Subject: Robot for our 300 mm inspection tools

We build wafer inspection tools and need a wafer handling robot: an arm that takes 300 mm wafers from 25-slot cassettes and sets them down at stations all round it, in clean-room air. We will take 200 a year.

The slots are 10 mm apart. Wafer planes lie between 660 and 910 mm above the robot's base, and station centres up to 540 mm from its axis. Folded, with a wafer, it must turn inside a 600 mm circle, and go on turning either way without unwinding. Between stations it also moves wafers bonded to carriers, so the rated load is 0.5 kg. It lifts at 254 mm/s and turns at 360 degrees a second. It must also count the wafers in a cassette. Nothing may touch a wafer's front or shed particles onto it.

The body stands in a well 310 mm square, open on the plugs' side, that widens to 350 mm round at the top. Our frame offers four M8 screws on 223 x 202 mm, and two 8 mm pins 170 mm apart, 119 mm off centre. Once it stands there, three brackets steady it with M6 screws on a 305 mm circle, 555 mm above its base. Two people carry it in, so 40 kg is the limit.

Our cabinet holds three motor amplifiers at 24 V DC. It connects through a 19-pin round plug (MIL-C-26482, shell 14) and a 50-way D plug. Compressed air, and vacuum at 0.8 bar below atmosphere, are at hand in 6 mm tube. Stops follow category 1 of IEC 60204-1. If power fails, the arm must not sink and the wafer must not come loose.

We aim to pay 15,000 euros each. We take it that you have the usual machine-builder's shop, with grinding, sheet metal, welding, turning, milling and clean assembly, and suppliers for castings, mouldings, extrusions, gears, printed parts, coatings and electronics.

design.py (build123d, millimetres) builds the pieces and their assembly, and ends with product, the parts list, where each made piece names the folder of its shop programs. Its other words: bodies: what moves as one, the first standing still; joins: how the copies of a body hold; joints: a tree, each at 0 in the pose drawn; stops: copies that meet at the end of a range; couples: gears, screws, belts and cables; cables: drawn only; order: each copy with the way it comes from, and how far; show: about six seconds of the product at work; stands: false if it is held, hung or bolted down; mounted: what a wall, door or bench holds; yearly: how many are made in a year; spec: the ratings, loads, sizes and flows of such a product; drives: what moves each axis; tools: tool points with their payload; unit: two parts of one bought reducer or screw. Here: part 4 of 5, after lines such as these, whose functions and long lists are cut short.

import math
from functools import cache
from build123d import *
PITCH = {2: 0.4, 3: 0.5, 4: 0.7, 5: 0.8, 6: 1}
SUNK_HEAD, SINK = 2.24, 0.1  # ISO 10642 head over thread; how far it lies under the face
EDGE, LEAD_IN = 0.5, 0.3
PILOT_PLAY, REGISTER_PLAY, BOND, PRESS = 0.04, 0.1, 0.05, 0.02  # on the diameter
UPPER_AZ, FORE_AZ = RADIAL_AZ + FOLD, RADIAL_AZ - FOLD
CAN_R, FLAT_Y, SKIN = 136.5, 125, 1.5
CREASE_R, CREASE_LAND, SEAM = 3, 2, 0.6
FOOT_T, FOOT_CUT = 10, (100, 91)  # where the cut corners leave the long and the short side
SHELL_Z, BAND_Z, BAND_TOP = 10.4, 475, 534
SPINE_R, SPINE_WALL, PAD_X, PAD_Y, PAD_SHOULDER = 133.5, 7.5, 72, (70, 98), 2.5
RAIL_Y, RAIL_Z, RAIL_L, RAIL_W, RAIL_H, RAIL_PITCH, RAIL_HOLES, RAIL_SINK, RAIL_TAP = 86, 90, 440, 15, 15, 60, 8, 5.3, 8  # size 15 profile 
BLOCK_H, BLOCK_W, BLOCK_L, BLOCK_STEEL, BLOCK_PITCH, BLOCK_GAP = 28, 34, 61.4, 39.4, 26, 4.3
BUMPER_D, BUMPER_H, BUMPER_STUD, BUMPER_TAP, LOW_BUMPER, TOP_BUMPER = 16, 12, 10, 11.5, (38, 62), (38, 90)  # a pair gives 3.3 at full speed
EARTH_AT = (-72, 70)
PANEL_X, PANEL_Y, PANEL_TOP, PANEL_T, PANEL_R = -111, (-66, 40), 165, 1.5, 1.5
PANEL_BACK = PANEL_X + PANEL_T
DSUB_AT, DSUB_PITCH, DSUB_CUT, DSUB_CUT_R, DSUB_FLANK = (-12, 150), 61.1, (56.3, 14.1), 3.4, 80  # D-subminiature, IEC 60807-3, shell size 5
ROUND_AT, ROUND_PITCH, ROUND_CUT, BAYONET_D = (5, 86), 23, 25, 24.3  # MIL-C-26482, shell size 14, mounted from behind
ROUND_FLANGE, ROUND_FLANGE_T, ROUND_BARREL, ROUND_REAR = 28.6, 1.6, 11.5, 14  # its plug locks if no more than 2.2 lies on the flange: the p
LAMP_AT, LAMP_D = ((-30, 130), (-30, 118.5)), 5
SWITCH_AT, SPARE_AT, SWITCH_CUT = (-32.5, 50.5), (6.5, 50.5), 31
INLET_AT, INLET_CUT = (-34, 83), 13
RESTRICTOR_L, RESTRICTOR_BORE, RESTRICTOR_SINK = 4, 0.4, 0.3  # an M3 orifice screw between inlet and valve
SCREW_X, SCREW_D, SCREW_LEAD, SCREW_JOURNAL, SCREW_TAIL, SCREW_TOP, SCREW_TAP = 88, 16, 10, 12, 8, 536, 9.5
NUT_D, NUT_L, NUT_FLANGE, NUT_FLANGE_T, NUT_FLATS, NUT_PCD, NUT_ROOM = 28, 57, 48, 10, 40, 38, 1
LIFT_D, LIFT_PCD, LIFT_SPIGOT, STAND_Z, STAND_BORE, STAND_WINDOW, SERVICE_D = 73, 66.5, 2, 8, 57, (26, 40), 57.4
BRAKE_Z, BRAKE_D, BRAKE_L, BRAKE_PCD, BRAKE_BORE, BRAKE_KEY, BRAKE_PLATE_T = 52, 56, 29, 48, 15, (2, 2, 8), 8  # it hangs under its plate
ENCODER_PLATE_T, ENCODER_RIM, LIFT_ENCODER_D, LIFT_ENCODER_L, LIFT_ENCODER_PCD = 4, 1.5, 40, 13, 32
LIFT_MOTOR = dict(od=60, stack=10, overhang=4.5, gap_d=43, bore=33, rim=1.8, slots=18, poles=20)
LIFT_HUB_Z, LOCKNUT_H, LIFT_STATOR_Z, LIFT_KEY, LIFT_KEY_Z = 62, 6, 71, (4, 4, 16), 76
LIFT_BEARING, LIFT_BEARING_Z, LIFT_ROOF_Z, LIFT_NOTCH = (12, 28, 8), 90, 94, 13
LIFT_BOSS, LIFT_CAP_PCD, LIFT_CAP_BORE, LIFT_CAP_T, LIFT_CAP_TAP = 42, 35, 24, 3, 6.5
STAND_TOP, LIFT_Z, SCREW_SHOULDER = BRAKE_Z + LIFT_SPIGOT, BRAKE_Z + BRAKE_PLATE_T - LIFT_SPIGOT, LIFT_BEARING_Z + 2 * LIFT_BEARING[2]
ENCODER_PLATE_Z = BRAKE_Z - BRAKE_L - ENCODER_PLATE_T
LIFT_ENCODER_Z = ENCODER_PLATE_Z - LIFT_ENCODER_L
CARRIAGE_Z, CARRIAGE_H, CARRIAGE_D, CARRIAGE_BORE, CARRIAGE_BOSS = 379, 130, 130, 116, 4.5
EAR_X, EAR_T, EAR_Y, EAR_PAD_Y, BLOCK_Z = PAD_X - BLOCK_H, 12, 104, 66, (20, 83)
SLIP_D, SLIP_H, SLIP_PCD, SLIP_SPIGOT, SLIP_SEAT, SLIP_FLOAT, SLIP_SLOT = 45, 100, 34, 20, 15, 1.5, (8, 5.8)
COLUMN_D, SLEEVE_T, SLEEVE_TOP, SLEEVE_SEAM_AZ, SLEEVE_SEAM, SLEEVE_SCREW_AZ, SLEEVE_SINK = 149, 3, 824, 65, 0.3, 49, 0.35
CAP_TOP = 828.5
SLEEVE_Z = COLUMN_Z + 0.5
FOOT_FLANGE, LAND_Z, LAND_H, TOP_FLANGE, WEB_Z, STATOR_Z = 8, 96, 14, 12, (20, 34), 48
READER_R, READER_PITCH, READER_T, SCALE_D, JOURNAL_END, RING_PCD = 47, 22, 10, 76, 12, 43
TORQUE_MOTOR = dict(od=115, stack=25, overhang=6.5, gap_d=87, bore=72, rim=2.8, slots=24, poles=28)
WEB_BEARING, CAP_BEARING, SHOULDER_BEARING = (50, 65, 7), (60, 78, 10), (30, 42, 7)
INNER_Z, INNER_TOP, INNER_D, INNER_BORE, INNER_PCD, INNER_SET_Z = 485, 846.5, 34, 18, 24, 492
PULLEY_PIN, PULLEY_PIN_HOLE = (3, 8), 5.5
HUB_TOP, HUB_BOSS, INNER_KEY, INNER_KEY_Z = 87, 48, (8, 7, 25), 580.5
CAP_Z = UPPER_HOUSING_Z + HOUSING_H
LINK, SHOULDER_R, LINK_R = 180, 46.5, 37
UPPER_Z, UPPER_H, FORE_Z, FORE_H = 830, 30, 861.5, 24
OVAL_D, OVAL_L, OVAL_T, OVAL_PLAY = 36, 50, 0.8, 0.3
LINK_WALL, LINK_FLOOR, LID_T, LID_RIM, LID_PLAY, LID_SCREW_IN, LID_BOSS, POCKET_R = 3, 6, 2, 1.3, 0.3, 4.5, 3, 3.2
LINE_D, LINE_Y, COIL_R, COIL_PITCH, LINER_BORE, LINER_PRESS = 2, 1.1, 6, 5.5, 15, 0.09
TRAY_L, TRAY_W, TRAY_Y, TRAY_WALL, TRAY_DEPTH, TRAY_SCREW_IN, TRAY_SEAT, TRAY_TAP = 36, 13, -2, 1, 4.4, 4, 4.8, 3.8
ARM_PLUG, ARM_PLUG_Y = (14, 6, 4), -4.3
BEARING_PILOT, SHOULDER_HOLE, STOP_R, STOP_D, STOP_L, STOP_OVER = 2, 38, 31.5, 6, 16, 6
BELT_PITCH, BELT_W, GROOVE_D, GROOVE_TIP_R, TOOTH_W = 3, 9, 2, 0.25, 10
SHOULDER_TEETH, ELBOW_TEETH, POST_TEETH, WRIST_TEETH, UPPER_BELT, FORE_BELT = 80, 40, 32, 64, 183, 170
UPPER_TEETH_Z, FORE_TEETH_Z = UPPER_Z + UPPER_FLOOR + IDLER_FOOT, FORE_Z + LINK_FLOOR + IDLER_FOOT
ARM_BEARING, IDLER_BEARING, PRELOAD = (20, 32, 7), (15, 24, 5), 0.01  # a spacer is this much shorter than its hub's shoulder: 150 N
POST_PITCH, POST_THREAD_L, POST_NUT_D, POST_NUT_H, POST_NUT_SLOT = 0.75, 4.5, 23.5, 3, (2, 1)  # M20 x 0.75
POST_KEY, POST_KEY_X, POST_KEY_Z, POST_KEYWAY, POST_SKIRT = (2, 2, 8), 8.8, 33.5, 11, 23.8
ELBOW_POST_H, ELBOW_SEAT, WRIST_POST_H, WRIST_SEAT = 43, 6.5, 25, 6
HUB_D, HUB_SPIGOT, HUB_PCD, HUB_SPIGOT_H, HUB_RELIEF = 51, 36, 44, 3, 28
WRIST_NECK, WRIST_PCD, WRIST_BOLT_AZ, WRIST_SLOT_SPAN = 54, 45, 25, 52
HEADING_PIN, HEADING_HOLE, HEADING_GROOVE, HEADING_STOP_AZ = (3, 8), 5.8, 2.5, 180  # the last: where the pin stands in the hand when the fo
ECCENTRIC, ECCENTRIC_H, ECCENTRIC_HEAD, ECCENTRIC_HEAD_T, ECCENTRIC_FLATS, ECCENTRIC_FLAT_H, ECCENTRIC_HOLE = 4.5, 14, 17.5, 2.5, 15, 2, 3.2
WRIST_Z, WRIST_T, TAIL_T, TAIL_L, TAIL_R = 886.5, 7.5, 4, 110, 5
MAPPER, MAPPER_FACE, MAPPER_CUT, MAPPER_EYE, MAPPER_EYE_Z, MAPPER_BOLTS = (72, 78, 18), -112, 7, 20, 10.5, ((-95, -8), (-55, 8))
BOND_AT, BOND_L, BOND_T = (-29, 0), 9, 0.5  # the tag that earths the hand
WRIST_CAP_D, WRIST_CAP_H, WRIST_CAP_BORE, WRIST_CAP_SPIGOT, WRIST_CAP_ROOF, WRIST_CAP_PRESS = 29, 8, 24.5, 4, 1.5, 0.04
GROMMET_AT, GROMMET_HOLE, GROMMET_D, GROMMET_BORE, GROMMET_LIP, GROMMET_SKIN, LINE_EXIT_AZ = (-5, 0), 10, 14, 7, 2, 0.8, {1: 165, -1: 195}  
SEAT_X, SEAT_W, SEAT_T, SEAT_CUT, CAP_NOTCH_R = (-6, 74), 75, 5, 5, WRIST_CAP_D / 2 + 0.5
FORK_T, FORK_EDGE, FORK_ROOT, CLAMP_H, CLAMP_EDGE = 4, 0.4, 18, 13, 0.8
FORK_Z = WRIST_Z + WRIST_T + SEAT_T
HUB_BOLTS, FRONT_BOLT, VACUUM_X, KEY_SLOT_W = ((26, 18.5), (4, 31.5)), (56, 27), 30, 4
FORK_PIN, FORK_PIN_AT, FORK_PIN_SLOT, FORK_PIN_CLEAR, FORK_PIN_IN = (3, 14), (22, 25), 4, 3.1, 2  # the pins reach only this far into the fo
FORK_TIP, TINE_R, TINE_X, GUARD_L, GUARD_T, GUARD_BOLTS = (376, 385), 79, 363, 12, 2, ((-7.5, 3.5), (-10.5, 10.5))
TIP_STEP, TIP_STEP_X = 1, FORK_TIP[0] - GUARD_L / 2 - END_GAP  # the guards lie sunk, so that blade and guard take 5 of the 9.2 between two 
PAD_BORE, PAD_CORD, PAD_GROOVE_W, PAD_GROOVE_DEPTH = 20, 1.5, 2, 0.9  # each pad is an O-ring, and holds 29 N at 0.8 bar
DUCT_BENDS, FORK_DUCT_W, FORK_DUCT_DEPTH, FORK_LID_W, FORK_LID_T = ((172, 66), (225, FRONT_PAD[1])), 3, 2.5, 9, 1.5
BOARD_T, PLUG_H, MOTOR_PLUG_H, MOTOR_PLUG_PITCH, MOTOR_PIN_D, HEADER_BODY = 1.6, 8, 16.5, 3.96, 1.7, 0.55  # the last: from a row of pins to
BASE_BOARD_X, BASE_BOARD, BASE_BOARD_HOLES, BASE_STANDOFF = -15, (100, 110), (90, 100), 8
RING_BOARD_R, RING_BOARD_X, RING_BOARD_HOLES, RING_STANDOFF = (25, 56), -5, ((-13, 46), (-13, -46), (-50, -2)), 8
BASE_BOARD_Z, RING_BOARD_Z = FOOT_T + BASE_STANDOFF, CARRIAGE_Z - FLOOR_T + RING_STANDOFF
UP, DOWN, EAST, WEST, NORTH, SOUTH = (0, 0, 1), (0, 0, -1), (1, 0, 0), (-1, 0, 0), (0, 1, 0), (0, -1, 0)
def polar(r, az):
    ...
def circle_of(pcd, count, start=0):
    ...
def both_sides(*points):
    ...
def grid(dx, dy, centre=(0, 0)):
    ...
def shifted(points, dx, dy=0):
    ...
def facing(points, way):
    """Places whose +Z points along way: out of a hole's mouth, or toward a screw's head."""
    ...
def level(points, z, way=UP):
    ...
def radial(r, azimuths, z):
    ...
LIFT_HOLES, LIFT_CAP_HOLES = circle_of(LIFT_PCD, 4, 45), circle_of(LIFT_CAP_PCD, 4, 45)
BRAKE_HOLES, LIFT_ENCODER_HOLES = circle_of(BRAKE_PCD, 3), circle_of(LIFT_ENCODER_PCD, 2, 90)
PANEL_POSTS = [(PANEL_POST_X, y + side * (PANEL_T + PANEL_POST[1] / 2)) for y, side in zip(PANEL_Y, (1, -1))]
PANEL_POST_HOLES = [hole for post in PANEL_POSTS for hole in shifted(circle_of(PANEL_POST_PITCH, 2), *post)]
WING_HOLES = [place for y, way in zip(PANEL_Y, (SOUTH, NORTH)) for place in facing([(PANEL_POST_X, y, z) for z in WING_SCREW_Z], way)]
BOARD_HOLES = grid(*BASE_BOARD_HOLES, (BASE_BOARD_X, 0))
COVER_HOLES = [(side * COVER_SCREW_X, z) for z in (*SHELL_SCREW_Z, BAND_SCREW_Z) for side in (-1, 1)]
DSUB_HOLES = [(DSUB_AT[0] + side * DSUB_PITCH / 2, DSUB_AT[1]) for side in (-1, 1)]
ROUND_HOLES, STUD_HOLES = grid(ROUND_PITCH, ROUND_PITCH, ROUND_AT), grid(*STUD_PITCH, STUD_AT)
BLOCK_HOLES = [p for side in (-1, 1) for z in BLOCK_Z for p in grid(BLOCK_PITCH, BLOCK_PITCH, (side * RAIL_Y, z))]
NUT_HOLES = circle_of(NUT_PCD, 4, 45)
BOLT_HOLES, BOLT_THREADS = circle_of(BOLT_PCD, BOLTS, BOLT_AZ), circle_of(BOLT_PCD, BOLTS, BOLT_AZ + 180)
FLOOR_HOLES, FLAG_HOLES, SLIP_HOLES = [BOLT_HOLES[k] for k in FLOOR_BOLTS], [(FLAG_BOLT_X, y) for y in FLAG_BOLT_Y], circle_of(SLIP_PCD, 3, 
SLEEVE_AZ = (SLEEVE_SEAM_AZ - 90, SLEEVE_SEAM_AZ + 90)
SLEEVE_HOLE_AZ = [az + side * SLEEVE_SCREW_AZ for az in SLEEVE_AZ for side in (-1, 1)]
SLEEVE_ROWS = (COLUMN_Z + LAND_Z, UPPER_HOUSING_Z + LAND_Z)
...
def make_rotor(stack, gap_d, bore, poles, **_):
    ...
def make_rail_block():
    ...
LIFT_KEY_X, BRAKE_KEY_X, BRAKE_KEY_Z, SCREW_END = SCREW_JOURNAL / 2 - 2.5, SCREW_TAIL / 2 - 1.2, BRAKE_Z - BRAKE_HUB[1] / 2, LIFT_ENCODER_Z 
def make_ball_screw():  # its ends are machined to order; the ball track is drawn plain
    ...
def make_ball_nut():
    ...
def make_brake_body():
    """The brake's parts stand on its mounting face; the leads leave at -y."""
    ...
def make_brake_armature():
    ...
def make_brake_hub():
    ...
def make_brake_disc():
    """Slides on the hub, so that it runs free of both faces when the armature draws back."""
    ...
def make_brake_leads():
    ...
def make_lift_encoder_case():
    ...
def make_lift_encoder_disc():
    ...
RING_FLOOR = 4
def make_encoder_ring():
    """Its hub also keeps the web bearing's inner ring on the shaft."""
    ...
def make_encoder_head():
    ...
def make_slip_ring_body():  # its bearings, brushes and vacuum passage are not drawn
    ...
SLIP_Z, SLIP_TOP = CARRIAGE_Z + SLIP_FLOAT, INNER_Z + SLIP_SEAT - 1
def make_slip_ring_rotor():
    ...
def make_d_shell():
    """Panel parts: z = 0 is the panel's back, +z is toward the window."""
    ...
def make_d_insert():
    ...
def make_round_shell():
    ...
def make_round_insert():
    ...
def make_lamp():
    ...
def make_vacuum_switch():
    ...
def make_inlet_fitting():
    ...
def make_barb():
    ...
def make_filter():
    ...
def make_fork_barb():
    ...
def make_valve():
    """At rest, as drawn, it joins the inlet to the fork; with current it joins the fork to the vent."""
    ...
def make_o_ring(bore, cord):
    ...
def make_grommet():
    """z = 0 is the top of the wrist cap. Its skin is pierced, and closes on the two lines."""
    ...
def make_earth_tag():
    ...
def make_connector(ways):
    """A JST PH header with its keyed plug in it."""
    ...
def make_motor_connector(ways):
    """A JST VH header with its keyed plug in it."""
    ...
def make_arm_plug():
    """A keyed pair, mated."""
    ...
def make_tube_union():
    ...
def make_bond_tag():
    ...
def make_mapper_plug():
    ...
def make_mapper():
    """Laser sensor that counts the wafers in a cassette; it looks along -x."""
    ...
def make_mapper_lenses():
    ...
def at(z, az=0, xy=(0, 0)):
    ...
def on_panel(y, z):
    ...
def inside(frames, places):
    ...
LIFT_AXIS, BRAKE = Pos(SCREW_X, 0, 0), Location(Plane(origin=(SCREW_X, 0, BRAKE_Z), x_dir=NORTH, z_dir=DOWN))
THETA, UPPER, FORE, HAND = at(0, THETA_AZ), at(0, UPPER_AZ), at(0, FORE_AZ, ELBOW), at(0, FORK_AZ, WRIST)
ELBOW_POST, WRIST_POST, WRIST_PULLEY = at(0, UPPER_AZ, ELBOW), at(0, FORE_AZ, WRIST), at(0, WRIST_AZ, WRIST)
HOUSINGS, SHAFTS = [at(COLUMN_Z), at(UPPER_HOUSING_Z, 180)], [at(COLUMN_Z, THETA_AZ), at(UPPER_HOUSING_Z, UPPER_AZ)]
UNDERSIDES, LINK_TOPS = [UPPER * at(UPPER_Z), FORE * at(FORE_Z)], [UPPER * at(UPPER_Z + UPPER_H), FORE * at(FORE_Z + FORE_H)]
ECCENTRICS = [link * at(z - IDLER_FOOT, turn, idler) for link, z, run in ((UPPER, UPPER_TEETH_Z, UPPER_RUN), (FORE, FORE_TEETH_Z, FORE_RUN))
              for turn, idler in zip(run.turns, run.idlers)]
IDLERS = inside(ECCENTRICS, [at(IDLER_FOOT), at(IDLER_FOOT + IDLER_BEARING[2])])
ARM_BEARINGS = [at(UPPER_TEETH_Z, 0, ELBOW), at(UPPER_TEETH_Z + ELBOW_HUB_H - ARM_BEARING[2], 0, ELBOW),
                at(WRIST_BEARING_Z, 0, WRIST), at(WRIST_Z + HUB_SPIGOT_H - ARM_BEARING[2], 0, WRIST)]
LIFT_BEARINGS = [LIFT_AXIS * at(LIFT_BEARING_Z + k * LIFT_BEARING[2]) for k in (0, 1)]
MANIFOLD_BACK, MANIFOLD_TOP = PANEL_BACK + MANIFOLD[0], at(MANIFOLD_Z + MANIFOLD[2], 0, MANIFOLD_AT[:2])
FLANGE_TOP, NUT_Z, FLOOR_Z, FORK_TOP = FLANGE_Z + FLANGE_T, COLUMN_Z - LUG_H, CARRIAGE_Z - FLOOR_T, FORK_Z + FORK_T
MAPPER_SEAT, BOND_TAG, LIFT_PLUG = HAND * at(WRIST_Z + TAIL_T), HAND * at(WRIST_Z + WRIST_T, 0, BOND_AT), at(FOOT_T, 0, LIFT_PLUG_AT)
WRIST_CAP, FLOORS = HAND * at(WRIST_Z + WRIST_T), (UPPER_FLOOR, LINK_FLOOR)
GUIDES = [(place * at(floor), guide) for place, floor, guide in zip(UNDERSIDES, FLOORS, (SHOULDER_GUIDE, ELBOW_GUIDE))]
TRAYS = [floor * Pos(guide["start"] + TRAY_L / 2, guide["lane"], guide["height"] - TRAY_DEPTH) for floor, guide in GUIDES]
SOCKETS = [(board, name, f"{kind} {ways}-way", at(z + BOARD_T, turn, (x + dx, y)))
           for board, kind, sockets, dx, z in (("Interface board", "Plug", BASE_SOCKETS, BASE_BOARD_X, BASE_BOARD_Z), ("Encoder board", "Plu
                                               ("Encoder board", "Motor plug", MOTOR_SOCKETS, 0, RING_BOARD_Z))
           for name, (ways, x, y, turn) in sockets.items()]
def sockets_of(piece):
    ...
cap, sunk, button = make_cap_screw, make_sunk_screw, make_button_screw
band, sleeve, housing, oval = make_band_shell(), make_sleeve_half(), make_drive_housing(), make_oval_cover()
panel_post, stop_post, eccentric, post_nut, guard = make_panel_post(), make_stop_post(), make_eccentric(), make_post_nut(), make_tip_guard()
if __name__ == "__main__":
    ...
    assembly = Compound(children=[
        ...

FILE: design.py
        *[at(BAND_Z + SEAM / 2, az) * band for az in (0, 180)],  # Band shell
        *[place * cap(4, 8) for side in (-1, 1) for place in facing([(x, side * FLAT_Y, z) for x, z in COVER_HOLES], (0, side, 0))],  # Cover screw

        make_connector_panel(),  # Connector panel-1
        *[at(FOOT_T, 0, xy) * panel_post for xy in PANEL_POSTS],  # Panel post
        *[place * sunk(4, 20) for place in level(PANEL_POST_HOLES, SINK, DOWN)],  # Panel post screw
        *[place * cap(4, 10) for place in WING_HOLES],  # Panel screw
        on_panel(*SPARE_AT) * at(-SKIN) * make_blanking_plate(),  # Blanking plate-1
        on_panel(*DSUB_AT) * make_d_shell(),  # Signal socket shell-1
        on_panel(*DSUB_AT) * make_d_insert(),  # Signal socket insert-1
        *[on_panel(*hole) * at(PANEL_T) * make_hexagon(5, 4.5, 3, 3.5, 4.5) for hole in DSUB_HOLES],  # Jack post
        on_panel(*ROUND_AT) * make_round_shell(),  # Motor socket shell-1
        on_panel(*ROUND_AT) * make_round_insert(),  # Motor socket insert-1
        *[place * make_stud(3, 8) for place in facing([(PANEL_X, y, z) for y, z in ROUND_HOLES], EAST)],  # Socket stud
        *[place * make_hexagon(5.5, 2.4, 3, 2.4) for place in facing([(PANEL_BACK + ROUND_FLANGE_T, y, z) for y, z in ROUND_HOLES], EAST)],  # Socket nut
        *[on_panel(*hole) * make_lamp() for hole in LAMP_AT],  # Lamp
        on_panel(*SWITCH_AT) * make_vacuum_switch(),  # Vacuum switch-1
        Pos(MANIFOLD_AT) * make_manifold(),  # Manifold-1
        *[place * make_stud(3, 25) for place in facing([(PANEL_X, y, z) for y, z in STUD_HOLES], EAST)],  # Manifold stud
        *[place * make_hexagon(5.5, 2.4, 3, 2.4) for place in facing([(MANIFOLD_BACK, y, z) for y, z in STUD_HOLES], EAST)],  # Manifold nut
        on_panel(*INLET_AT) * make_inlet_fitting(),  # Vacuum inlet-1
        Location(Plane(origin=(MANIFOLD_BACK, *MANIFOLD_OUTLETS[0]), x_dir=UP, z_dir=EAST)) * make_filter(),  # Filter-1
        facing([(MANIFOLD_BACK, *MANIFOLD_OUTLETS[1])], EAST)[0] * make_barb(),  # Switch barb-1
        MANIFOLD_TOP * at(-RESTRICTOR_SINK, 0, RESTRICTOR_AT) * make_restrictor(),  # Restrictor-1
        MANIFOLD_TOP * make_valve(),  # Vacuum valve-1
        *[MANIFOLD_TOP * place * cap(2, 10) for place in level(VALVE_HOLES, 6)],  # Valve screw
        at(FOOT_T, 0, EARTH_AT) * make_earth_tag(),  # Earth tag-1
        at(FOOT_T + 0.8, 0, EARTH_AT) * make_tube(9, 4.3, 0.5),  # Earth washer-1
        at(FOOT_T + 1.3, 0, EARTH_AT) * cap(4, 8),  # Earth screw-1
        *[place * make_hexagon(5.5, BASE_STANDOFF, 3, 6, 6) for place in level(BOARD_HOLES, FOOT_T)],  # Board pillar
        at(BASE_BOARD_Z, 0, (BASE_BOARD_X, 0)) * make_interface_board(),  # Interface board-1
        *[place * cap(3, 6) for place in level(BOARD_HOLES, BASE_BOARD_Z + BOARD_T)],  # Interface board screw
        *[place * make_connector(16) for place in sockets_of("Plug 16-way")],  # Plug 16-way
        *[place * make_connector(14) for place in sockets_of("Plug 14-way")],  # Plug 14-way
        *[place * make_connector(13) for place in sockets_of("Plug 13-way")],  # Plug 13-way
        *[place * make_connector(9) for place in sockets_of("Plug 9-way")],  # Plug 9-way
        *[place * make_connector(7) for place in sockets_of("Plug 7-way")],  # Plug 7-way
        *[place * make_connector(6) for place in sockets_of("Plug 6-way")],  # Plug 6-way
        *[place * make_connector(5) for place in sockets_of("Plug 5-way")],  # Plug 5-way
        *[place * make_connector(4) for place in sockets_of("Plug 4-way")],  # Plug 4-way
        *[place * make_connector(3) for place in sockets_of("Plug 3-way")],  # Plug 3-way
        *[place * make_connector(2) for place in sockets_of("Plug 2-way")],  # Plug 2-way
        *[place * make_motor_connector(7) for place in sockets_of("Motor plug 7-way")],  # Motor plug 7-way
        *[place * make_motor_connector(4) for place in sockets_of("Motor plug 4-way")],  # Motor plug 4-way
        *[place * make_motor_connector(3) for place in sockets_of("Motor plug 3-way")],  # Motor plug 3-way

        LIFT_AXIS * at(STAND_Z) * make_lift_stand(),  # Lift stand-1
        *[LIFT_AXIS * place * sunk(3, 16) for place in level(LIFT_HOLES, SINK, DOWN)],  # Lift stand screw
        LIFT_AXIS * at(BRAKE_Z) * make_brake_plate(),  # Brake plate-1
        LIFT_AXIS * at(LIFT_Z) * make_lift_housing(),  # Lift housing-1
        *[LIFT_AXIS * place * cap(3, 45) for place in level(LIFT_HOLES, LIFT_ROOF_Z)],  # Lift housing screw
        LIFT_AXIS * at(LIFT_STATOR_Z) * make_stator(**LIFT_MOTOR),  # Lift stator-1
        LIFT_AXIS * at(LIFT_STATOR_Z) * make_windings(**LIFT_MOTOR),  # Lift windings-1
        LIFT_AXIS * at(LIFT_STATOR_Z) * make_rotor(**LIFT_MOTOR),  # Lift rotor-1
        LIFT_AXIS * at(LIFT_HUB_Z) * make_lift_hub(),  # Lift hub-1
        LIFT_AXIS * make_ball_screw(),  # Ball screw-1
        LIFT_AXIS * Pos(LIFT_KEY_X, 0, LIFT_KEY_Z) * Rot(0, 90, 0) * make_key(*LIFT_KEY, 0.2),  # Lift key-1
        LIFT_AXIS * at(LIFT_HUB_Z - LOCKNUT_H) * make_hexagon(18, LOCKNUT_H, SCREW_JOURNAL, LOCKNUT_H),  # Lift locknut-1
        *[place * make_inner_ring(*LIFT_BEARING) for place in LIFT_BEARINGS],  # Lift bearing inner
        *[place * make_outer_ring(*LIFT_BEARING) for place in LIFT_BEARINGS],  # Lift bearing outer
        LIFT_AXIS * at(SCREW_SHOULDER) * make_lift_cap(),  # Lift cap-1
        *[LIFT_AXIS * place * cap(3, 8) for place in level(LIFT_CAP_HOLES, SCREW_SHOULDER + LIFT_CAP_T)],  # Lift cap screw
        LIFT_AXIS * Pos(BRAKE_KEY_X, 0, BRAKE_KEY_Z) * Rot(0, 90, 0) * make_key(*BRAKE_KEY, 0.2),  # Brake key-1
        BRAKE * make_brake_body(),  # Brake body-1
        BRAKE * make_brake_armature(),  # Brake armature-1
        BRAKE * make_brake_hub(),  # Brake hub-1
        BRAKE * make_brake_disc(),  # Brake disc-1
        BRAKE * make_brake_leads(),  # Brake leads-1
        LIFT_AXIS * at(ENCODER_PLATE_Z) * make_encoder_plate(),  # Encoder plate-1
        *[LIFT_AXIS * place * cap(3, 40) for place in level(BRAKE_HOLES, ENCODER_PLATE_Z - ENCODER_RIM, DOWN)],  # Brake screw
        LIFT_AXIS * at(ENCODER_PLATE_Z) * make_brake_spacer(),  # Brake spacer-1
        LIFT_AXIS * at(LIFT_ENCODER_Z) * make_lift_encoder_case(),  # Lift encoder case-1
        LIFT_AXIS * at(LIFT_ENCODER_Z) * make_lift_encoder_disc(),  # Lift encoder disc-1
        *[LIFT_AXIS * place * cap(3, 16) for place in level(LIFT_ENCODER_HOLES, LIFT_ENCODER_Z, DOWN)],  # Lift encoder screw
        LIFT_AXIS * at(LIFT_ENCODER_Z - TAIL_WASHER_T) * make_tail_washer(),  # Tail washer-1
        LIFT_AXIS * level([(0, 0)], LIFT_ENCODER_Z - TAIL_WASHER_T, DOWN)[0] * button(4, 12),  # Tail screw-1

        at(CARRIAGE_Z) * make_carriage(),  # Carriage-1
        *[at(CARRIAGE_Z + z, 0, xy) * make_rail_block() for xy in both_sides((PAD_X, RAIL_Y)) for z in BLOCK_Z],  # Rail block
        *[place * cap(4, 16) for place in facing([(EAR_X - EAR_T, y, CARRIAGE_Z + z) for y, z in BLOCK_HOLES], WEST)],  # Block screw
        LIFT_AXIS * at(NUT_Z) * make_ball_nut(),  # Ball nut-1
        *[LIFT_AXIS * place * cap(5, 20) for place in level(NUT_HOLES, NUT_Z - NUT_FLANGE_T, DOWN)],  # Ball nut screw
        at(CARRIAGE_Z) * make_flag(),  # Flag-1
        *[place * button(3, 8) for place in level(FLAG_HOLES, CARRIAGE_Z - SKIN, DOWN)],  # Flag screw
        at(FLOOR_Z) * make_carriage_floor(),  # Carriage floor-1
        *[place * button(4, 8) for place in level(FLOOR_HOLES, FLOOR_Z, DOWN)],  # Floor screw

        *[place * make_tube(CLINCH_HOLE, 3, RING_STANDOFF) for place in level(RING_BOARD_HOLES, FLOOR_Z)],  # Floor standoff
        at(RING_BOARD_Z) * make_encoder_board(),  # Encoder board-1
        *[place * cap(3, 6) for place in level(RING_BOARD_HOLES, RING_BOARD_Z + BOARD_T)],  # Encoder board screw
        at(SLIP_Z) * make_slip_ring_body(),  # Slip ring body-1
        at(SLIP_Z) * make_slip_ring_rotor(),  # Slip ring rotor-1
        level(SLIP_HOLES, SLIP_Z, DOWN)[0] * cap(3, 6),  # Slip ring screw-1

        *[place * housing for place in HOUSINGS],  # Drive housing
        *[place * cap(4, 16) for place in inside(HOUSINGS, level(BOLT_HOLES, FOOT_FLANGE))],  # Housing screw
        *[place * at(STATOR_Z) * make_stator(**TORQUE_MOTOR) for place in HOUSINGS],  # Torque stator
        *[place * at(STATOR_Z) * make_windings(**TORQUE_MOTOR) for place in HOUSINGS],  # Torque windings
        *[place * at(STATOR_Z) * make_rotor(**TORQUE_MOTOR) for place in SHAFTS],  # Torque rotor
        *[place * at(WEB_Z[1]) * make_wave_spring() for place in HOUSINGS],  # Wave spring
        *[place * at(WEB_BEARING_Z) * make_inner_ring(*WEB_BEARING) for place in HOUSINGS],  # Web bearing inner
        *[place * at(WEB_BEARING_Z) * make_outer_ring(*WEB_BEARING) for place in HOUSINGS],  # Web bearing outer
        *[place * make_encoder_ring() for place in SHAFTS],  # Encoder ring
        *[place * cap(3, 10) for place in inside(SHAFTS, level(RING_HOLES, JOURNAL_END - RING_FLOOR, DOWN))],  # Encoder ring screw
        *[place * at(WEB_Z[0], READER_AZ) * make_encoder_head() for place in HOUSINGS],  # Encoder head
        *[place * cap(3, 16) for place in inside(HOUSINGS, level(READER_HOLES, WEB_Z[0] - READER_T, DOWN))],  # Encoder head screw
        SHAFTS[0] * make_inner_hub(),  # Inner hub-1
        THETA * at(INNER_Z) * make_inner_shaft(),  # Inner shaft-1
        THETA * Pos(INNER_KEY_X, 0, INNER_KEY_Z) * Rot(0, 90, 0) * make_key(*INNER_KEY, 0.3),  # Inner key-1
        THETA * radial((SLIP_SPIGOT - PILOT_PLAY) / 2 + 5, [0], INNER_SET_Z)[0] * make_set_screw(4, 5),  # Slip ring set screw-1
        SHAFTS[1] * make_outer_shaft(),  # Outer shaft-1
        at(CAP_Z) * make_column_cap(),  # Column cap-1
        *[place * cap(4, 16) for place in level(BOLT_HOLES, CAP_TOP - CAP_HEAD)],  # Cap screw
        at(CAP_BEARING_Z) * make_inner_ring(*CAP_BEARING),  # Cap bearing inner-1
        at(CAP_BEARING_Z) * make_outer_ring(*CAP_BEARING),  # Cap bearing outer-1
        at(SHOULDER_BEARING_Z) * make_inner_ring(*SHOULDER_BEARING),  # Shoulder bearing inner-1
        at(SHOULDER_BEARING_Z) * make_outer_ring(*SHOULDER_BEARING),  # Shoulder bearing outer-1
        *[at(SLEEVE_Z, az) * sleeve for az in SLEEVE_AZ],  # Sleeve half
        *[place * sunk(3, 8) for z in SLEEVE_ROWS for place in radial(COLUMN_D / 2 - SLEEVE_SINK, SLEEVE_HOLE_AZ, z)],  # Sleeve screw

        UNDERSIDES[0] * make_upper_link(),  # Upper link-1
        *[UNDERSIDES[0] * place * cap(4, 12) for place in level(LINK_HOLES, LINK_FLOOR)],  # Link screw
        UNDERSIDES[0] * Pos(-STOP_R, 0, EDGE) * make_pin(STOP_D, STOP_L),  # Stop pin-1
        THETA * at(UPPER_TEETH_Z + SHOULDER_WEB[1] - PULLEY_PIN[1], 0, PULLEY_PIN_AT) * make_pin(*PULLEY_PIN),  # Pulley pin-1
        THETA * at(UPPER_TEETH_Z) * make_shoulder_pulley(),  # Shoulder pulley-1
        *[THETA * place * cap(3, 10) for place in level(INNER_HOLES, UPPER_TEETH_Z + SHOULDER_WEB[1])],  # Shoulder pulley screw
        UPPER * at(UPPER_TEETH_Z + (TOOTH_W - BELT_W) / 2) * make_belt(UPPER_RUN),  # Upper belt-1
        ELBOW_POST * at(UPPER_Z + LINK_FLOOR) * make_elbow_post(),  # Elbow post-1
        ELBOW_POST * at(UPPER_Z + LINK_FLOOR) * make_elbow_liner(),  # Elbow liner-1
        *[place * sunk(3, 10) for place in inside(UNDERSIDES, level(shifted(POST_FOOT_HOLES, LINK), OVAL_T + SINK, DOWN))],  # Joint post screw
        *[place * Pos(LINK - OVAL_L / 2, 0, 0) * oval for place in UNDERSIDES],  # Oval cover
        *[place * make_inner_ring(*ARM_BEARING) for place in ARM_BEARINGS],  # Arm bearing inner
        *[place * make_outer_ring(*ARM_BEARING) for place in ARM_BEARINGS],  # Arm bearing outer
        ARM_BEARINGS[0] * at(ARM_BEARING[2]) * make_elbow_spacer(),  # Elbow spacer-1
        ARM_BEARINGS[2] * at(ARM_BEARING[2]) * make_wrist_spacer(),  # Wrist spacer-1
        *[place * post_nut for place in (ELBOW_POST * at(FORE_TEETH_Z + POST_NUT_SEAT), WRIST_POST * at(WRIST_Z + HUB_SPIGOT_H))],  # Post nut
        GUIDES[0][0] * make_shoulder_guide(),  # Shoulder guide-1
        GUIDES[1][0] * make_elbow_guide(),  # Elbow guide-1
        *[floor * place * cap(2, 8) for floor, guide in GUIDES for place in level(tray_holes(**guide), TRAY_SEAT)],  # Tray screw
        *[place * Pos(0, ARM_PLUG_Y, 0) * make_arm_plug() for place in TRAYS],  # Arm plug
        *[place * Pos(0, LINE_Y, ARM_PLUG[2] / 2) * Rot(0, 90, 0) * make_tube_union() for place in TRAYS],  # Tube union
        *[place * eccentric for place in ECCENTRICS],  # Eccentric
        *[place * Pos(-ECCENTRIC, 0, ECCENTRIC_H) * button(3, 20) for place in ECCENTRICS],  # Eccentric screw
        *[place * make_inner_ring(*IDLER_BEARING) for place in IDLERS],  # Idler inner
        *[place * make_outer_ring(*IDLER_BEARING) for place in IDLERS],  # Idler outer
        FORE * at(UPPER_TEETH_Z) * make_elbow_hub(),  # Elbow hub-1
        LINK_TOPS[0] * at(-LID_T) * make_upper_link_cover(),  # Upper link cover-1
        *[LINK_TOPS[0] * place * sunk(2, 6) for place in level(cover_holes(UPPER_LID_HOLES), -SINK)],  # Upper cover screw
        LINK_TOPS[0] * at(-LID_T) * make_elbow_cover(),  # Elbow cover-1
        *[LINK_TOPS[0] * place * sunk(2, 6) for place in level(cover_holes(UPPER_LID_HOLES, HUB_D), -SINK)],  # Elbow cover screw
        UNDERSIDES[1] * make_forearm(),  # Forearm-1
        *[UNDERSIDES[1] * place * cap(3, 8) for place in level(HUB_HOLES, LINK_FLOOR - HEAD_ROOM)],  # Forearm screw
        ELBOW_POST * at(FORE_TEETH_Z) * make_post_pulley(),  # Post pulley-1
        ELBOW_POST * Pos(POST_KEY_X, 0, UPPER_Z + LINK_FLOOR + POST_KEY_Z) * Rot(0, 90, 0) * make_key(*POST_KEY, 0.2),  # Post key-1
        FORE * at(FORE_TEETH_Z + (TOOTH_W - BELT_W) / 2) * make_belt(FORE_RUN),  # Forearm belt-1
        WRIST_POST * at(FORE_Z + LINK_FLOOR) * make_wrist_post(),  # Wrist post-1
        WRIST_POST * at(FORE_Z + LINK_FLOOR) * make_wrist_liner(),  # Wrist liner-1
        WRIST_PULLEY * at(FORE_TEETH_Z) * make_wrist_pulley(),  # Wrist pulley-1
        WRIST_PULLEY * at(WRIST_Z - HEADING_HOLE, 0, heading_pin_at()) * make_pin(*HEADING_PIN),  # Heading pin-1
        LINK_TOPS[1] * at(-LID_T) * make_forearm_cover(),  # Forearm cover-1
        *[LINK_TOPS[1] * place * sunk(2, 6) for place in level(cover_holes(FORE_LID_HOLES), -SINK)],  # Forearm cover screw
        LINK_TOPS[1] * at(-LID_T) * make_wrist_cover(),  # Wrist cover-1
        *[LINK_TOPS[1] * place * sunk(2, 6) for place in level(cover_holes(FORE_LID_HOLES, WRIST_NECK), -SINK)],  # Wrist cover screw

        HAND * at(WRIST_Z) * make_wrist_plate(),  # Wrist plate-1
        *[WRIST_PULLEY * place * cap(3, 10) for place in level(WRIST_HOLES, WRIST_Z + WRIST_T - HEAD_ROOM)],  # Wrist screw
        *[HAND * place * make_pin(*FORK_PIN) for place in level(FORK_PINS, FORK_Z + FORK_PIN_IN - FORK_PIN[1])],  # Fork pin
        WRIST_CAP * make_wrist_cap(),  # Wrist cap-1
        WRIST_CAP * at(WRIST_CAP_H, 0, GROMMET_AT) * make_grommet(),  # Grommet-1
        BOND_TAG * make_bond_tag(),  # Bond tag-1
        BOND_TAG * at(BOND_T) * button(3, 6),  # Bond screw-1
        MAPPER_SEAT * make_mapper(),  # Mapping sensor-1
        MAPPER_SEAT * make_mapper_lenses(),  # Mapping sensor lenses-1
        MAPPER_SEAT * make_mapper_plug(),  # Mapping sensor plug-1
        *[HAND * place * sunk(3, 8) for place in level(MAPPER_BOLTS, WRIST_Z + SINK, DOWN)],  # Mapping sensor screw
        HAND * at(WRIST_Z + WRIST_T) * make_fork_seat(),  # Fork seat-1
        *[HAND * place * make_set_screw(4, SEAT_T) for place in level(TILT_HOLES, FORK_Z)],  # Tilt screw
        HAND * at(FORK_Z) * make_fork(),  # Fork-1
        HAND * at(FORK_TOP - FORK_LID_T) * make_fork_lid(),  # Fork lid-1
        *[HAND * place * make_o_ring(PAD_BORE, PAD_CORD) for place in level(PAD_AT, FORK_TOP - PAD_GROOVE_DEPTH + PAD_CORD / 2)],  # Wafer pad
        *[HAND * Pos(FORK_TIP[1], side * TINE_R, FORK_TOP - TIP_STEP + (side < 0) * GUARD_T) * Rot((side < 0) * 180, 0, 0) * guard for side in (1, -1)],  # Tip guard
        *[HAND * place * sunk(2, 5) for place in level(GUARD_HOLES, FORK_Z, DOWN)],  # Guard screw
        HAND * Pos(VACUUM_X, 0, FORK_TOP + GLAND_DEPTH / 2) * make_o_ring(4, 1.5),  # O-ring-1
        HAND * at(FORK_Z) * make_fork_clamp(),  # Fork clamp-1
        *[HAND * place * cap(3, 20) for place in level(HAND_HOLES, FORK_Z + CLAMP_H - HEAD_ROOM)],  # Hand screw
        *[HAND * place * cap(3, 12) for place in level(FRONT_HOLES, FORK_Z + CLAMP_H - FRONT_HEAD)],  # Fork screw
        HAND * at(FORK_Z + CLAMP_H, 90, (VACUUM_X, 0)) * make_fork_barb(),  # Fork barb-1
    ])

# ---------------------------------------------------------------- pieces

AL, SHEET, HARD_AL, STEEL = "aluminium 6061-T6", "aluminium 5052-H32", "aluminium 7075-T6", "stainless steel 303"
CLEAR_ANODISED, BLACK_ANODISED, PAINT = "anodised aluminium", "#34343a anodised aluminium", "#c4c4c0 paint"
MADE = [
    (AL, CLEAR_ANODISED, ("Foot plate", "Flange", "Spine", "Sensor post", "Fan post", "Panel post", "Manifold", "Stop post", "Lift stand", "Lift housing", "Carriage", "Drive housing",
                          "Column cap", "Upper link", "Forearm", "Wrist plate")),
    (AL, BLACK_ANODISED, ("Fork seat", "Fork clamp", "Fork", "Wrist cap")),
    (SHEET, PAINT, ("Window shell", "Back shell", "Band shell")),
    (SHEET, CLEAR_ANODISED, ("Sleeve half", "Upper link cover", "Elbow cover", "Forearm cover", "Wrist cover", "Oval cover", "Cable guide", "Flag", "Carriage floor", "Seal retainer", "Blanking plate")),
    (SHEET, BLACK_ANODISED, ("Fork lid",)),
    (HARD_AL, CLEAR_ANODISED, ("Lift hub", "Inner hub", "Shoulder pulley", "Elbow hub", "Post pulley", "Wrist pulley")),
    (STEEL, "stainless steel", ("Encoder plate", "Brake spacer", "Tail washer", "Inner shaft", "Outer shaft", "Elbow post", "Wrist post", "Elbow spacer", "Wrist spacer", "Post nut", "Eccentric")),
    ("stainless steel 304", "stainless steel", ("Connector panel", "Lift cap")),
    ("stainless steel 420", "stainless steel", ("Brake plate",)),
    ("acetal (POM)", "white plastic", ("Seal ring",)),
    ("PA12", "white plastic", ("Shoulder guide", "Elbow guide")),
    ("PTFE", "white plastic", ("Elbow liner", "Wrist liner")),
    ("PPSU", "#ddd6c8 plastic", ("Tip guard",)),
    ("FR4", "green plastic", ("Interface board", "Encoder board")),
]
STANDARD = {  # name: what is bought, how many; every screw on lift drive, carriage, column and arm is set with threadlocker
    "Dowel": ("ISO2338 5x16", 4), "Pulley pin": ("ISO2338 3x8", 1), "Fork pin": ("ISO2338 3x14", 2), "Heading pin": ("ISO2338 3x8", 1),
    "Guide nut": ("CLINCH M3", 2), "Earth washer": ("DIN137 M4", 1), "Panel post screw": ("ISO10642 M4x20", 4),
    "Spine foot screw": ("ISO10642 M6x20", 4), "Post foot screw": ("ISO10642 M5x20", 4), "Spine head screw": ("ISO4762 M6x30", 4), "Post head screw": ("ISO4762 M5x30", 4),
    "Rail screw": ("ISO4762 M4x16", 16), "Sensor screw": ("ISO4762 M3x10", 6), "Cable clamp screw": ("ISO4762 M3x12", 8), "Fan screw": ("ISO4762 M4x30", 4),
    "Seal retainer screw": ("ISO7380 M3x6", 4), "Guide screw": ("ISO4762 M4x8", 2), "Stop post screw": ("ISO10642 M4x20", 2), "Cover screw": ("ISO4762 M4x8", 12),
    "Panel screw": ("ISO4762 M4x10", 4), "Socket stud": ("STUD M3x8", 4), "Socket nut": ("ISO4032 M3", 4), "Manifold stud": ("STUD M3x25", 4), "Manifold nut": ("ISO4032 M3", 4),
    "Valve screw": ("ISO4762 M2x10", 2), "Earth screw": ("ISO4762 M4x8", 1), "Interface board screw": ("ISO4762 M3x6", 4), "Plug screw": ("ISO4762 M3x8", 4),
    "Lift stand screw": ("ISO10642 M3x16", 4), "Lift housing screw": ("ISO4762 M3x45", 4), "Lift locknut": ("ISO4035 M12x1", 1), "Lift cap screw": ("ISO4762 M3x8", 4),
    "Brake screw": ("ISO4762 M3x40", 3), "Tail screw": ("ISO7380 M4x12", 1),
    "Lift encoder screw": ("ISO4762 M3x16", 2), "Block screw": ("ISO4762 M4x16", 16), "Ball nut screw": ("ISO4762 M5x20", 4), "Flag screw": ("ISO7380 M3x8", 2),
    "Floor screw": ("ISO7380 M4x8", 3), "Floor standoff": ("STANDOFF M3x8", 3), "Encoder board screw": ("ISO4762 M3x6", 3), "Slip ring screw": ("ISO4762 M3x6", 1),
    "Housing screw": ("ISO4762 M4x16", 10), "Encoder ring screw": ("ISO4762 M3x10", 8), "Encoder head screw": ("ISO4762 M3x16", 4),
    "Slip ring set screw": ("ISO4026 M4x5", 1), "Cap screw": ("ISO4762 M4x16", 5), "Sleeve screw": ("ISO10642 M3x8", 8), "Link screw": ("ISO4762 M4x12", 6),
    "Shoulder pulley screw": ("ISO4762 M3x10", 4), "Joint post screw": ("ISO10642 M3x10", 8), "Eccentric screw": ("ISO7380 M3x20", 3), "Upper cover screw": ("ISO10642 M2x6", 10),
    "Elbow cover screw": ("ISO10642 M2x6", 6), "Forearm screw": ("ISO4762 M3x8", 6), "Tray screw": ("ISO4762 M2x8", 4), "Forearm cover screw": ("ISO10642 M2x6", 12),
    "Wrist cover screw": ("ISO10642 M2x6", 2), "Bond screw": ("ISO7380 M3x6", 1), "Guard screw": ("ISO10642 M2x5", 4), "Tilt screw": ("ISO4026 M4x5", 2),
    "Wrist screw": ("ISO4762 M3x10", 4), "Mapping sensor screw": ("ISO10642 M3x8", 2), "Hand screw": ("ISO4762 M3x20", 4), "Fork screw": ("ISO4762 M3x12", 2),
    "Idler inner": ("BEARING 6802", 6), "Idler outer": ("BEARING 6802", 6), "O-ring": ("ORING 4x1.5", 1),
}


def thread(m, start, way, length, male=False, pitch=None):
    return {"male": male, "d": m, "pitch": pitch or PITCH[m], "from": list(start), "to": [p + w * length for p, w in zip(start, way)]}


def male(m, length):
    return [thread(m, (0, 0, 0), DOWN, length, True)]


def female(m, points, z, way, length):
    return [thread(m, (x, y, z), way, length) for x, y in points]


def unit(name, parts, **threads):
    """The pieces of one bought unit; each is a material, a finish and its grams."""
    return {piece: {"bought": name, "material": material, "finish": finish, "grams": grams, **(threads if k == 0 else {})}
            for k, (piece, (material, finish, grams)) in enumerate(parts.items())}


def bearing(piece, name, grams):
    return unit(name, {f"{piece} inner": ("bearing steel", "steel", round(0.35 * grams, 1)), f"{piece} outer": ("bearing steel", "steel", round(0.65 * grams, 1))})


def motor(piece, name, grams):
    return unit(name, {f"{piece} stator": ("laminated silicon steel", "steel", grams[0]), f"{piece} windings": ("copper, potted", "copper", grams[1]),
                       f"{piece} rotor": ("steel ring with neodymium magnets", "nickel", grams[2])})


BLACK, RUBBER = "black plastic", "black rubber"
UNITS = {
    **motor("Torque", "frameless torque motor 115 x 25, bore 72, 4.3 N m, wound to order for 24 V, 3.6 A", (549, 370, 367)),
    **motor("Lift", "frameless torque motor 60 x 10, bore 33, 0.5 N m, 5.5 A", (68, 70, 54)),  # a 48 V winding for 4000 rpm; on 24 V it makes the 1524 rpm of full speed
    **bearing("Lift bearing", "angular contact ball bearing 7001, 12 x 28 x 8", 21),
    **bearing("Web bearing", "thin section ball bearing 6810, 50 x 65 x 7", 52),
    **bearing("Cap bearing", "thin section ball bearing 6812 C3, 60 x 78 x 10", 103),  # its press fit takes up the extra clearance
    **bearing("Shoulder bearing", "thin section ball bearing 6806, 30 x 42 x 7", 26),
    **bearing("Arm bearing", "angular contact ball bearing 71804 AC, 20 x 32 x 7, ground flush, conductive grease", 18),
    **unit("ball screw and nut 16 x 10, thread 430 long, 10.8 kN", {"Ball screw": ("hardened steel", "steel", 692), "Ball nut": ("hardened steel", "steel", 241)},
           threads=[thread(SCREW_JOURNAL, (0, 0, BRAKE_Z), UP, 12, True, 1), *female(4, [(0, 0)], SCREW_END, UP, SCREW_TAP)]),
    **unit("profile rail and carriage 15, standard, 440 long, 11.4 kN", {"Rail block": ("hardened steel", "steel", 180), "Rail": ("hardened steel", "steel", 638)},
           threads=[thread(4, (-BLOCK_H, y, z), EAST, 5) for y, z in grid(BLOCK_PITCH, BLOCK_PITCH)]),
    **unit("spring-applied brake with a floating disc on a hexagon hub, 1 N m, 24 V, bore 8, 56 x 29", {
        "Brake body": ("mild steel S235", "zinc steel", 254), "Brake armature": ("mild steel S235", "steel", 51),
        "Brake hub": ("steel C45", "steel", 7), "Brake disc": ("aluminium with linings", "steel", 18), "Brake leads": ("copper wire in silicone", "red rubber", 0.2)}),
    **unit("absolute multi-turn kit encoder 40 x 13, bore 8, 17 bit, 5 V", {"Lift encoder case": ("PBT", BLACK, 18), "Lift encoder disc": ("steel", "steel", 15)}),
    **unit("optical ring encoder 76, 20 bit, 5 V", {"Encoder ring": ("stainless steel", "stainless steel", 150), "Encoder head": ("zinc", BLACK, 14)}),
    **unit("slip ring, 6 ways 2 A, with rotary vacuum union", {"Slip ring body": ("aluminium", "aluminium", 260), "Slip ring rotor": ("stainless steel", "stainless steel", 140)},
           threads=female(3, SLIP_HOLES, 0, UP, 7)),
    **unit("axial fan 80 x 80 x 25, 24 V 2 W, 64 m3/h", {"Fan frame": ("PBT", BLACK, 44), "Fan rotor": ("PBT", BLACK, 30)}),
    **unit("D-subminiature socket, 50 ways, rear mount", {"Signal socket shell": ("steel", "nickel", 12), "Signal socket insert": ("PBT", BLACK, 12)},
           threads=female(3, circle_of(DSUB_PITCH, 2), 0, DOWN, 3)),
    **unit("circular socket MIL-C-26482, shell 14, 19 pins 7.5 A", {"Motor socket shell": ("aluminium", "nickel", 14), "Motor socket insert": ("neoprene", BLACK, 10)}),
    **unit("laser wafer mapping sensor, class 1, 24 V 2 W", {"Mapping sensor": ("aluminium", BLACK, 120), "Mapping sensor lenses": ("glass", "chrome", 1),
                                                             "Mapping sensor plug": ("PUR", RUBBER, 1)},
           threads=female(3, MAPPER_BOLTS, 0, UP, 6)),
    **unit(f"timing belt round-tooth 3 mm, 9 wide, endless, {UPPER_BELT * BELT_PITCH} long, {UPPER_BELT} teeth, antistatic polyurethane on steel cords, 260 N working pull",
           {"Upper belt": ("polyurethane rubber", RUBBER, 15)}),
    **unit(f"timing belt AT3, 9 wide, endless, {FORE_BELT * BELT_PITCH} long, {FORE_BELT} teeth, antistatic polyurethane on close-laid steel cords, 500 N working pull",
           {"Forearm belt": ("polyurethane rubber", RUBBER, 12)}),
    **unit("wave spring washer for a 50 shaft, 55.5 x 50.5 x 0.6, four waves, 120 N", {"Wave spring": ("spring steel", "steel", 2)}),
    **unit("hardened dowel pin 6 m6 x 16, steel, ISO 8734", {"Stop pin": ("hardened steel, 60 HRC", "steel", 3.5)}),
    **unit("parallel key DIN6885 A 2 x 2 x 8, steel C45", {"Brake key": ("steel C45", "steel", 0.2)}),
    **unit("parallel key DIN6885 A 2 x 2 x 8, stainless", {"Post key": ("stainless steel", "stainless steel", 0.2)}),
    **unit("parallel key DIN6885 A 4 x 4 x 16, steel C45", {"Lift key": ("steel C45", "steel", 1.9)}),
    **unit("parallel key DIN6885 A 8 x 7 x 25, steel C45", {"Inner key": ("steel C45", "steel", 10)}),
    **unit("stop buffer 16 x 12 with stud M4 x 10, polyurethane 90 Shore A, 400 N/mm, 1500 N", {"Bumper": ("polyurethane rubber on a steel stud", RUBBER, 4.5)}, threads=male(4, BUMPER_STUD)),
    **unit("slotted optical sensor, 5 mm slot, 24 V", {"Slot sensor": ("PBT", BLACK, 3)}),
    **unit("flat cable clamp with foam lining, 31 wide", {"Cable clamp": ("PA6", BLACK, 2)}),
    **unit("jack post M3 for D sockets", {"Jack post": ("brass", "nickel", 0.9)}, threads=male(3, 4.5)),
    **unit("hexagon standoff M3 x 8, male and female", {"Board pillar": ("brass", "nickel", 1.7)}, threads=male(3, 6) + female(3, [(0, 0)], BASE_STANDOFF, DOWN, 6)),
    **unit("panel LED 5 mm, green, 10 mA", {"Lamp": ("PC", "#2f9e4f plastic", 0.5)}),
    **unit("digital vacuum switch 30 x 30, 24 V 1 W", {"Vacuum switch": ("PBT", BLACK, 40)}),
    **unit("push-in fitting M5, tube 6, with check valve", {"Vacuum inlet": ("brass", "nickel", 6)}, threads=male(5, 4)),
    **unit("vacuum filter elbow M5, tube 3", {"Filter": ("PBT", "white plastic", 4)}, threads=male(5, 4.5)),
    **unit("barb fitting M5, tube 3", {"Switch barb": ("brass", "nickel", 1.6)}, threads=male(5, 4)),
    **unit("barb elbow M3, tube 2", {"Fork barb": ("brass", "nickel", 1.5)}, threads=male(3, 2.5)),
    **unit("3/2 solenoid valve, normally open, 10 wide, 24 V 1 W", {"Vacuum valve": ("PBT", "grey plastic", 12)}),
    **unit("orifice screw M3 x 4, bore 0.4", {"Restrictor": ("brass", "brass", 0.2)}, threads=male(3, RESTRICTOR_L)),
    **unit("O-ring 20 x 1.5, static-dissipative FKM, 70 Shore A", {"Wafer pad": ("rubber FKM", RUBBER, 0.2)}),
    **unit("rubber grommet, blind, for a 10 mm hole, 10 x 7, 1.5 mm panel", {"Grommet": ("rubber", RUBBER, 0.7)}),
    **unit("push-in union, tube 2", {"Tube union": ("PBT", "grey plastic", 0.3)}),
    **unit("wire-to-wire plug and socket, 1.25 pitch, 4 ways, 1 A", {"Arm plug": ("PA66", "white plastic", 0.3)}),
    **unit("coded plug and socket, 5.08 pitch, 3 ways, 16 A", {"Lift plug": ("PA66", "green plastic", 9)}),
    **unit("coded plug and socket, 5.08 pitch, 7 ways, 16 A", {"Loop plug": ("PA66", "green plastic", 20)}),
    **unit("solder tag M3", {"Bond tag": ("copper", "tin", 0.2)}),
    **unit("ring terminal M4, 1.5 mm2", {"Earth tag": ("copper", "tin", 0.8)}),
    **{piece: entry for ways in (16, 14, 13, 9, 7, 6, 5, 4, 3, 2)
       for piece, entry in unit(f"JST PH header and plug, {ways} ways, 2 A", {f"Plug {ways}-way": ("PA66", "white plastic", round(0.12 * ways, 1))}).items()},

    **{piece: entry for ways in (7, 4, 3) for piece, entry in unit(f"JST VH header and plug, {ways} ways, 10 A", {f"Motor plug {ways}-way": ("PA66", "white plastic", round(0.6 * ways, 1))}).items()},
}
POST_THREADS = {name: [thread(ARM_BEARING[0], (0, 0, top), DOWN, length, name != "Post nut", POST_PITCH)]
                for name, top, length in (("Elbow post", ELBOW_POST_H, POST_THREAD_L), ("Wrist post", WRIST_POST_H, POST_THREAD_L), ("Post nut", POST_NUT_H, POST_NUT_H))}
COUNT = {"Band shell": 2, "Drive housing": 2, "Sleeve half": 2, "Oval cover": 2, "Panel post": 2, "Eccentric": 3, "Wave spring": 2, "Wafer pad": 3, "Tip guard": 2, "Rail": 2, "Rail block": 4, "Slot sensor": 3,
         "Stop post": 2, "Post nut": 2, "Jack post": 2, "Lamp": 2, "Board pillar": 4, **{name: count for name, (_, count) in STANDARD.items()}}


def every(*names):
    """All copies of these pieces; a name with its number is that copy alone."""
    return [copy for name in names for copy in ([name] if name[-1].isdigit() else some(name, 1, COUNT.get(name, 1)))]


def some(name, first, last):
    return [f"{name}-{k}" for k in range(first, last + 1)]


PLUGS = [(f"{piece}-{1 + sum(other[2] == piece for other in SOCKETS[:k])}", board) for k, (board, _, piece, _) in enumerate(SOCKETS)]


def plugs(board):
    return [plug for plug, on in PLUGS if on == board]


def joined(how, piece, *others):
    return [[other, piece, how] for other in every(*others)]


# ---------------------------------------------------------------- order of assembly


def put(way, travel, *names):
    return {"put": every(*names), "from": list(way), "travel": travel}


def group(name, first, steps, way, travel):
    """Built on the bench round its first piece, then put in as one."""
    return [{"group": name, "steps": [{"put": every(first)}, *steps]}, {"put": [f"@{name}"], "from": list(way), "travel": travel}]


def rings(name, k=1):
    return f"{name} inner-{k}", f"{name} outer-{k}"


def outward(az):
    return (*[round(v, 4) for v in polar(1, az)], 0)


def drive_module(k, shaft, steps, travel):
    """Bearing, spring, stator, shaft with its rotor, and the encoder under the web."""
    return [put(UP, 160, *rings("Web bearing", k)), put(UP, 160, f"Wave spring-{k}"), put(UP, 130, f"Torque stator-{k}", f"Torque windings-{k}"),
            *group(f"rotor {k}", shaft, steps, UP, travel),
            put(DOWN, 70, f"Encoder ring-{k}"), put(DOWN, 60, *some("Encoder ring screw", 4 * k - 3, 4 * k)),
            put(DOWN, 60, f"Encoder head-{k}"), put(DOWN, 60, *some("Encoder head screw", 2 * k - 1, 2 * k))]


def idler_steps(k):
    return [*group(f"idler {k}", f"Eccentric-{k}", [put(DOWN, 20, *rings("Idler", 2 * k)), put(DOWN, 20, *rings("Idler", 2 * k - 1))], UP, 50), put(UP, 50, f"Eccentric screw-{k}")]


def link_joint(k, joint, hub, *pins):
    """Post with its liner, and hub on its bearings; the joint's coil of lines is laid in before the oval cover closes the channel."""
    return [*group(f"post {k}", f"{joint} post", [put(UP, 50, f"{joint} liner")], UP, 50), put(DOWN, 15, *some("Joint post screw", 4 * k - 3, 4 * k)),
            *group(f"hub {k}", hub, [*pins, put(DOWN, 20, *rings("Arm bearing", 2 * k - 1)), put(UP, 30, f"{joint} spacer"), put(UP, 20, *rings("Arm bearing", 2 * k))], UP, 50),
            put(DOWN, 10, f"Oval cover-{k}")]


def guide_steps(k, guide):
    return [put(UP, 30, guide), put(UP, 30, *some("Tray screw", 2 * k - 1, 2 * k)), put(UP, 15, f"Arm plug-{k}", f"Tube union-{k}")]


def clamp_steps(k, way):
    return [put(way, 20, f"Cable clamp-{k}"), put(way, 20, *some("Cable clamp screw", 2 * k - 1, 2 * k))]


ORDER = [
    {"put": every("Foot plate")},
    *group("spine", "Spine", [put(DOWN, 20, *some("Dowel", 1, 2)), put(UP, 20, *some("Dowel", 3, 4)), put(WEST, 30, "Rail"), put(WEST, 30, "Rail screw"),
                              put(UP, 170, "Rail block")], UP, 30),
    put(DOWN, 30, "Spine foot screw"),
    *group("lift drive", "Lift housing", [
        put(DOWN, 50, "Lift stator", "Lift windings"), put(UP, 30, *rings("Lift bearing", 1)), put(UP, 30, *rings("Lift bearing", 2)), put(UP, 20, "Lift cap"), put(UP, 30, "Lift cap screw"),
        *group("screw", "Ball screw", [put(UP, 100, "Ball nut"), put(EAST, 10, "Brake key")], UP, 120), put(EAST, 10, "Lift key"),
        *group("lift rotor", "Lift hub", [put(DOWN, 30, "Lift rotor")], DOWN, 100), put(DOWN, 70, "Lift locknut"),
        put(DOWN, 70, "Brake plate"), put(DOWN, 60, "Lift stand"), put(UP, 50, "Lift housing screw"),
        put(DOWN, 60, "Brake body", "Brake armature", "Brake hub", "Brake disc", "Brake leads"), put(DOWN, 40, "Encoder plate"), put(DOWN, 70, "Brake screw"), put(DOWN, 50, "Brake spacer"),
        put(DOWN, 30, "Lift encoder case", "Lift encoder disc"), put(DOWN, 30, "Lift encoder screw"), put(DOWN, 20, "Tail washer"), put(DOWN, 30, "Tail screw")], UP, 540),
    put(DOWN, 30, "Lift stand screw"), put(UP, 20, "Stop post"), put(DOWN, 30, "Stop post screw"), put(UP, 20, *some("Bumper", 1, 2)),
    put(UP, 20, "Lift plug"), put(UP, 20, *some("Plug screw", 3, 4)),
    put(UP, 20, "Board pillar"), *group("interface board", "Interface board", [put(UP, 20, *plugs("Interface board"))], UP, 20), put(UP, 20, "Interface board screw"),
    put(UP, 20, "Earth tag"), put(UP, 20, "Earth washer"), put(UP, 20, "Earth screw"),
    *group("carriage", "Carriage", [*clamp_steps(4, WEST), put(UP, 20, *some("Bumper", 3, 4))], UP, 170),
    put(WEST, 30, "Block screw"), {"put": every("Ball nut screw"), "path": [[0, 0, -120], [-250, 0, 0]]}, put(DOWN, 40, "Flag"), put(DOWN, 20, "Flag screw"),
    # the bare hub, at 120 C, takes the shaft from dry ice up to its shoulder; the rotor is bonded on when it has cooled
    *group("theta drive", "Drive housing-1", [
        *drive_module(1, "Inner hub", [*group("inner shaft", "Inner shaft", [put(outward(THETA_AZ), 15, "Inner key"), put(UP, 15, "Pulley pin")], UP, 130), put(UP, 310, "Torque rotor-1")], 200),
        put(DOWN, 30, "Slip ring body", "Slip ring rotor"), put(outward(THETA_AZ), 15, "Slip ring set screw"), put(DOWN, 15, "Slip ring screw")], UP, 170),
    put(UP, 170, *some("Housing screw", 1, 5)),
    # the cap bearing is pressed onto the bare shaft by its inner ring; the cap later slips over its outer ring
    *group("reach drive", "Drive housing-2", drive_module(2, "Outer shaft", [put(UP, 130, "Torque rotor-2"), put(UP, 30, *rings("Cap bearing"))], 160), UP, 200),
    put(UP, 170, *some("Housing screw", 6, 10)),
    put(UP, 340, "Sleeve half-1"), put(UP, 340, "Sleeve half-2"),
    *[put(outward(az), 15, f"Sleeve screw-{k}", f"Sleeve screw-{k + 4}") for k, az in enumerate(SLEEVE_HOLE_AZ, 1)],
    put(UP, 40, "Column cap"), put(UP, 30, "Cap screw"), put(UP, 40, *rings("Shoulder bearing")),
    *group("carriage floor", "Carriage floor", [put(DOWN, 15, "Floor standoff"), *group("encoder board", "Encoder board", [put(UP, 20, *plugs("Encoder board"))], UP, 20),
                                                put(UP, 20, "Encoder board screw")], DOWN, 40),
    put(DOWN, 20, "Floor screw"),
    put(UP, 20, "Panel post"), put(DOWN, 30, "Panel post screw"),
    *group("panel", "Connector panel", [
        put(WEST, 40, "Manifold stud", "Socket stud"), put(EAST, 40, "Blanking plate"), put(EAST, 40, "Signal socket shell", "Signal socket insert"), put(WEST, 20, "Jack post"),
        put(EAST, 50, "Motor socket shell", "Motor socket insert"), put(EAST, 20, "Socket nut"), put(WEST, 20, "Lamp"), put(WEST, 50, "Vacuum switch"),
        *group("manifold", "Manifold", [put(UP, 10, "Restrictor"), put(UP, 20, "Vacuum valve"), put(UP, 20, "Valve screw"), put(EAST, 15, "Switch barb"), put(EAST, 15, "Filter")], EAST, 40),
        put(EAST, 20, "Manifold nut"), put(WEST, 20, "Vacuum inlet")], WEST, 80),
    put(SOUTH, 15, *some("Panel screw", 1, 2)), put(NORTH, 15, *some("Panel screw", 3, 4)),
    *group("sensor post", "Sensor post", [put(NORTH, 20, "Slot sensor"), put(NORTH, 20, "Sensor screw"), *clamp_steps(1, NORTH), *clamp_steps(2, NORTH)], SOUTH, 40),
    *group("fan post", "Fan post", [put(SOUTH, 30, "Fan frame", "Fan rotor"), put(SOUTH, 40, "Fan screw"), put(SOUTH, 20, "Loop plug"), put(SOUTH, 20, *some("Plug screw", 1, 2))], NORTH, 50),
    put(DOWN, 30, "Post foot screw"),
    *group("flange", "Flange", [put(DOWN, 30, "Seal ring"), put(DOWN, 30, "Seal retainer"), put(DOWN, 30, "Seal retainer screw")], UP, 340),
    put(UP, 40, "Spine head screw", "Post head screw"),
    *group("cable guide", "Cable guide", [put(WEST, 10, "Guide nut"), *clamp_steps(3, EAST)], WEST, 60),
    {"put": every("Guide screw"), "path": [[0, 0, -20], [15, 0, 0], [0, 200, 0]]},
    *group("upper link", "Upper link", [put(UP, 40, "Stop pin")], UP, 30), put(UP, 40, "Link screw"), put(UP, 40, "Shoulder pulley"), put(UP, 30, "Shoulder pulley screw"),
    # each belt drops over its large pulley, and the small one follows; a new belt is hooked under the small pulley's flange first, so no preload nut is undone
    # the belts are meshed with the links folded square to the radial line, and the heading pin behind the wrist on that line
    put(UP, 30, "Upper belt"), *link_joint(1, "Elbow", "Elbow hub"),
    *idler_steps(1), *idler_steps(2), *guide_steps(1, "Shoulder guide"),
    put(UP, 30, "Elbow cover"), put(UP, 15, "Elbow cover screw"), put(UP, 30, "Upper link cover"), put(UP, 15, "Upper cover screw"),
    *group("forearm", "Forearm", [*link_joint(2, "Wrist", "Wrist pulley", put(UP, 15, "Heading pin")), put(UP, 15, "Post nut-2")], UP, 30), put(UP, 40, "Forearm screw"),
    put(outward(UPPER_AZ), 5, "Post key"), put(UP, 30, "Forearm belt"), put(UP, 40, "Post pulley"), put(UP, 20, "Post nut-1"),
    *idler_steps(3), *guide_steps(2, "Elbow guide"),
    put(UP, 30, "Wrist cover"), put(UP, 15, "Wrist cover screw"), put(UP, 30, "Forearm cover"), put(UP, 15, "Forearm cover screw"),
    *group("wrist plate", "Wrist plate", [put(UP, 20, "Fork pin"), *group("wrist cap", "Wrist cap", [put(UP, 10, "Grommet")], UP, 20), put(UP, 10, "Bond tag"), put(UP, 15, "Bond screw"),
                                          put(UP, 20, "Mapping sensor", "Mapping sensor lenses", "Mapping sensor plug"), put(DOWN, 15, "Mapping sensor screw")], UP, 20),
    put(UP, 20, "Wrist screw"), *group("fork seat", "Fork seat", [put(UP, 10, "Tilt screw")], UP, 20),
    *group("fork", "Fork", [put(UP, 10, "Fork lid"), put(UP, 10, "Wafer pad", "Tip guard"), put(DOWN, 10, "Guard screw")], UP, 20),
    put(UP, 20, "O-ring"), put(UP, 20, "Fork clamp"), put(UP, 30, "Hand screw", "Fork screw"), put(UP, 15, "Fork barb"),
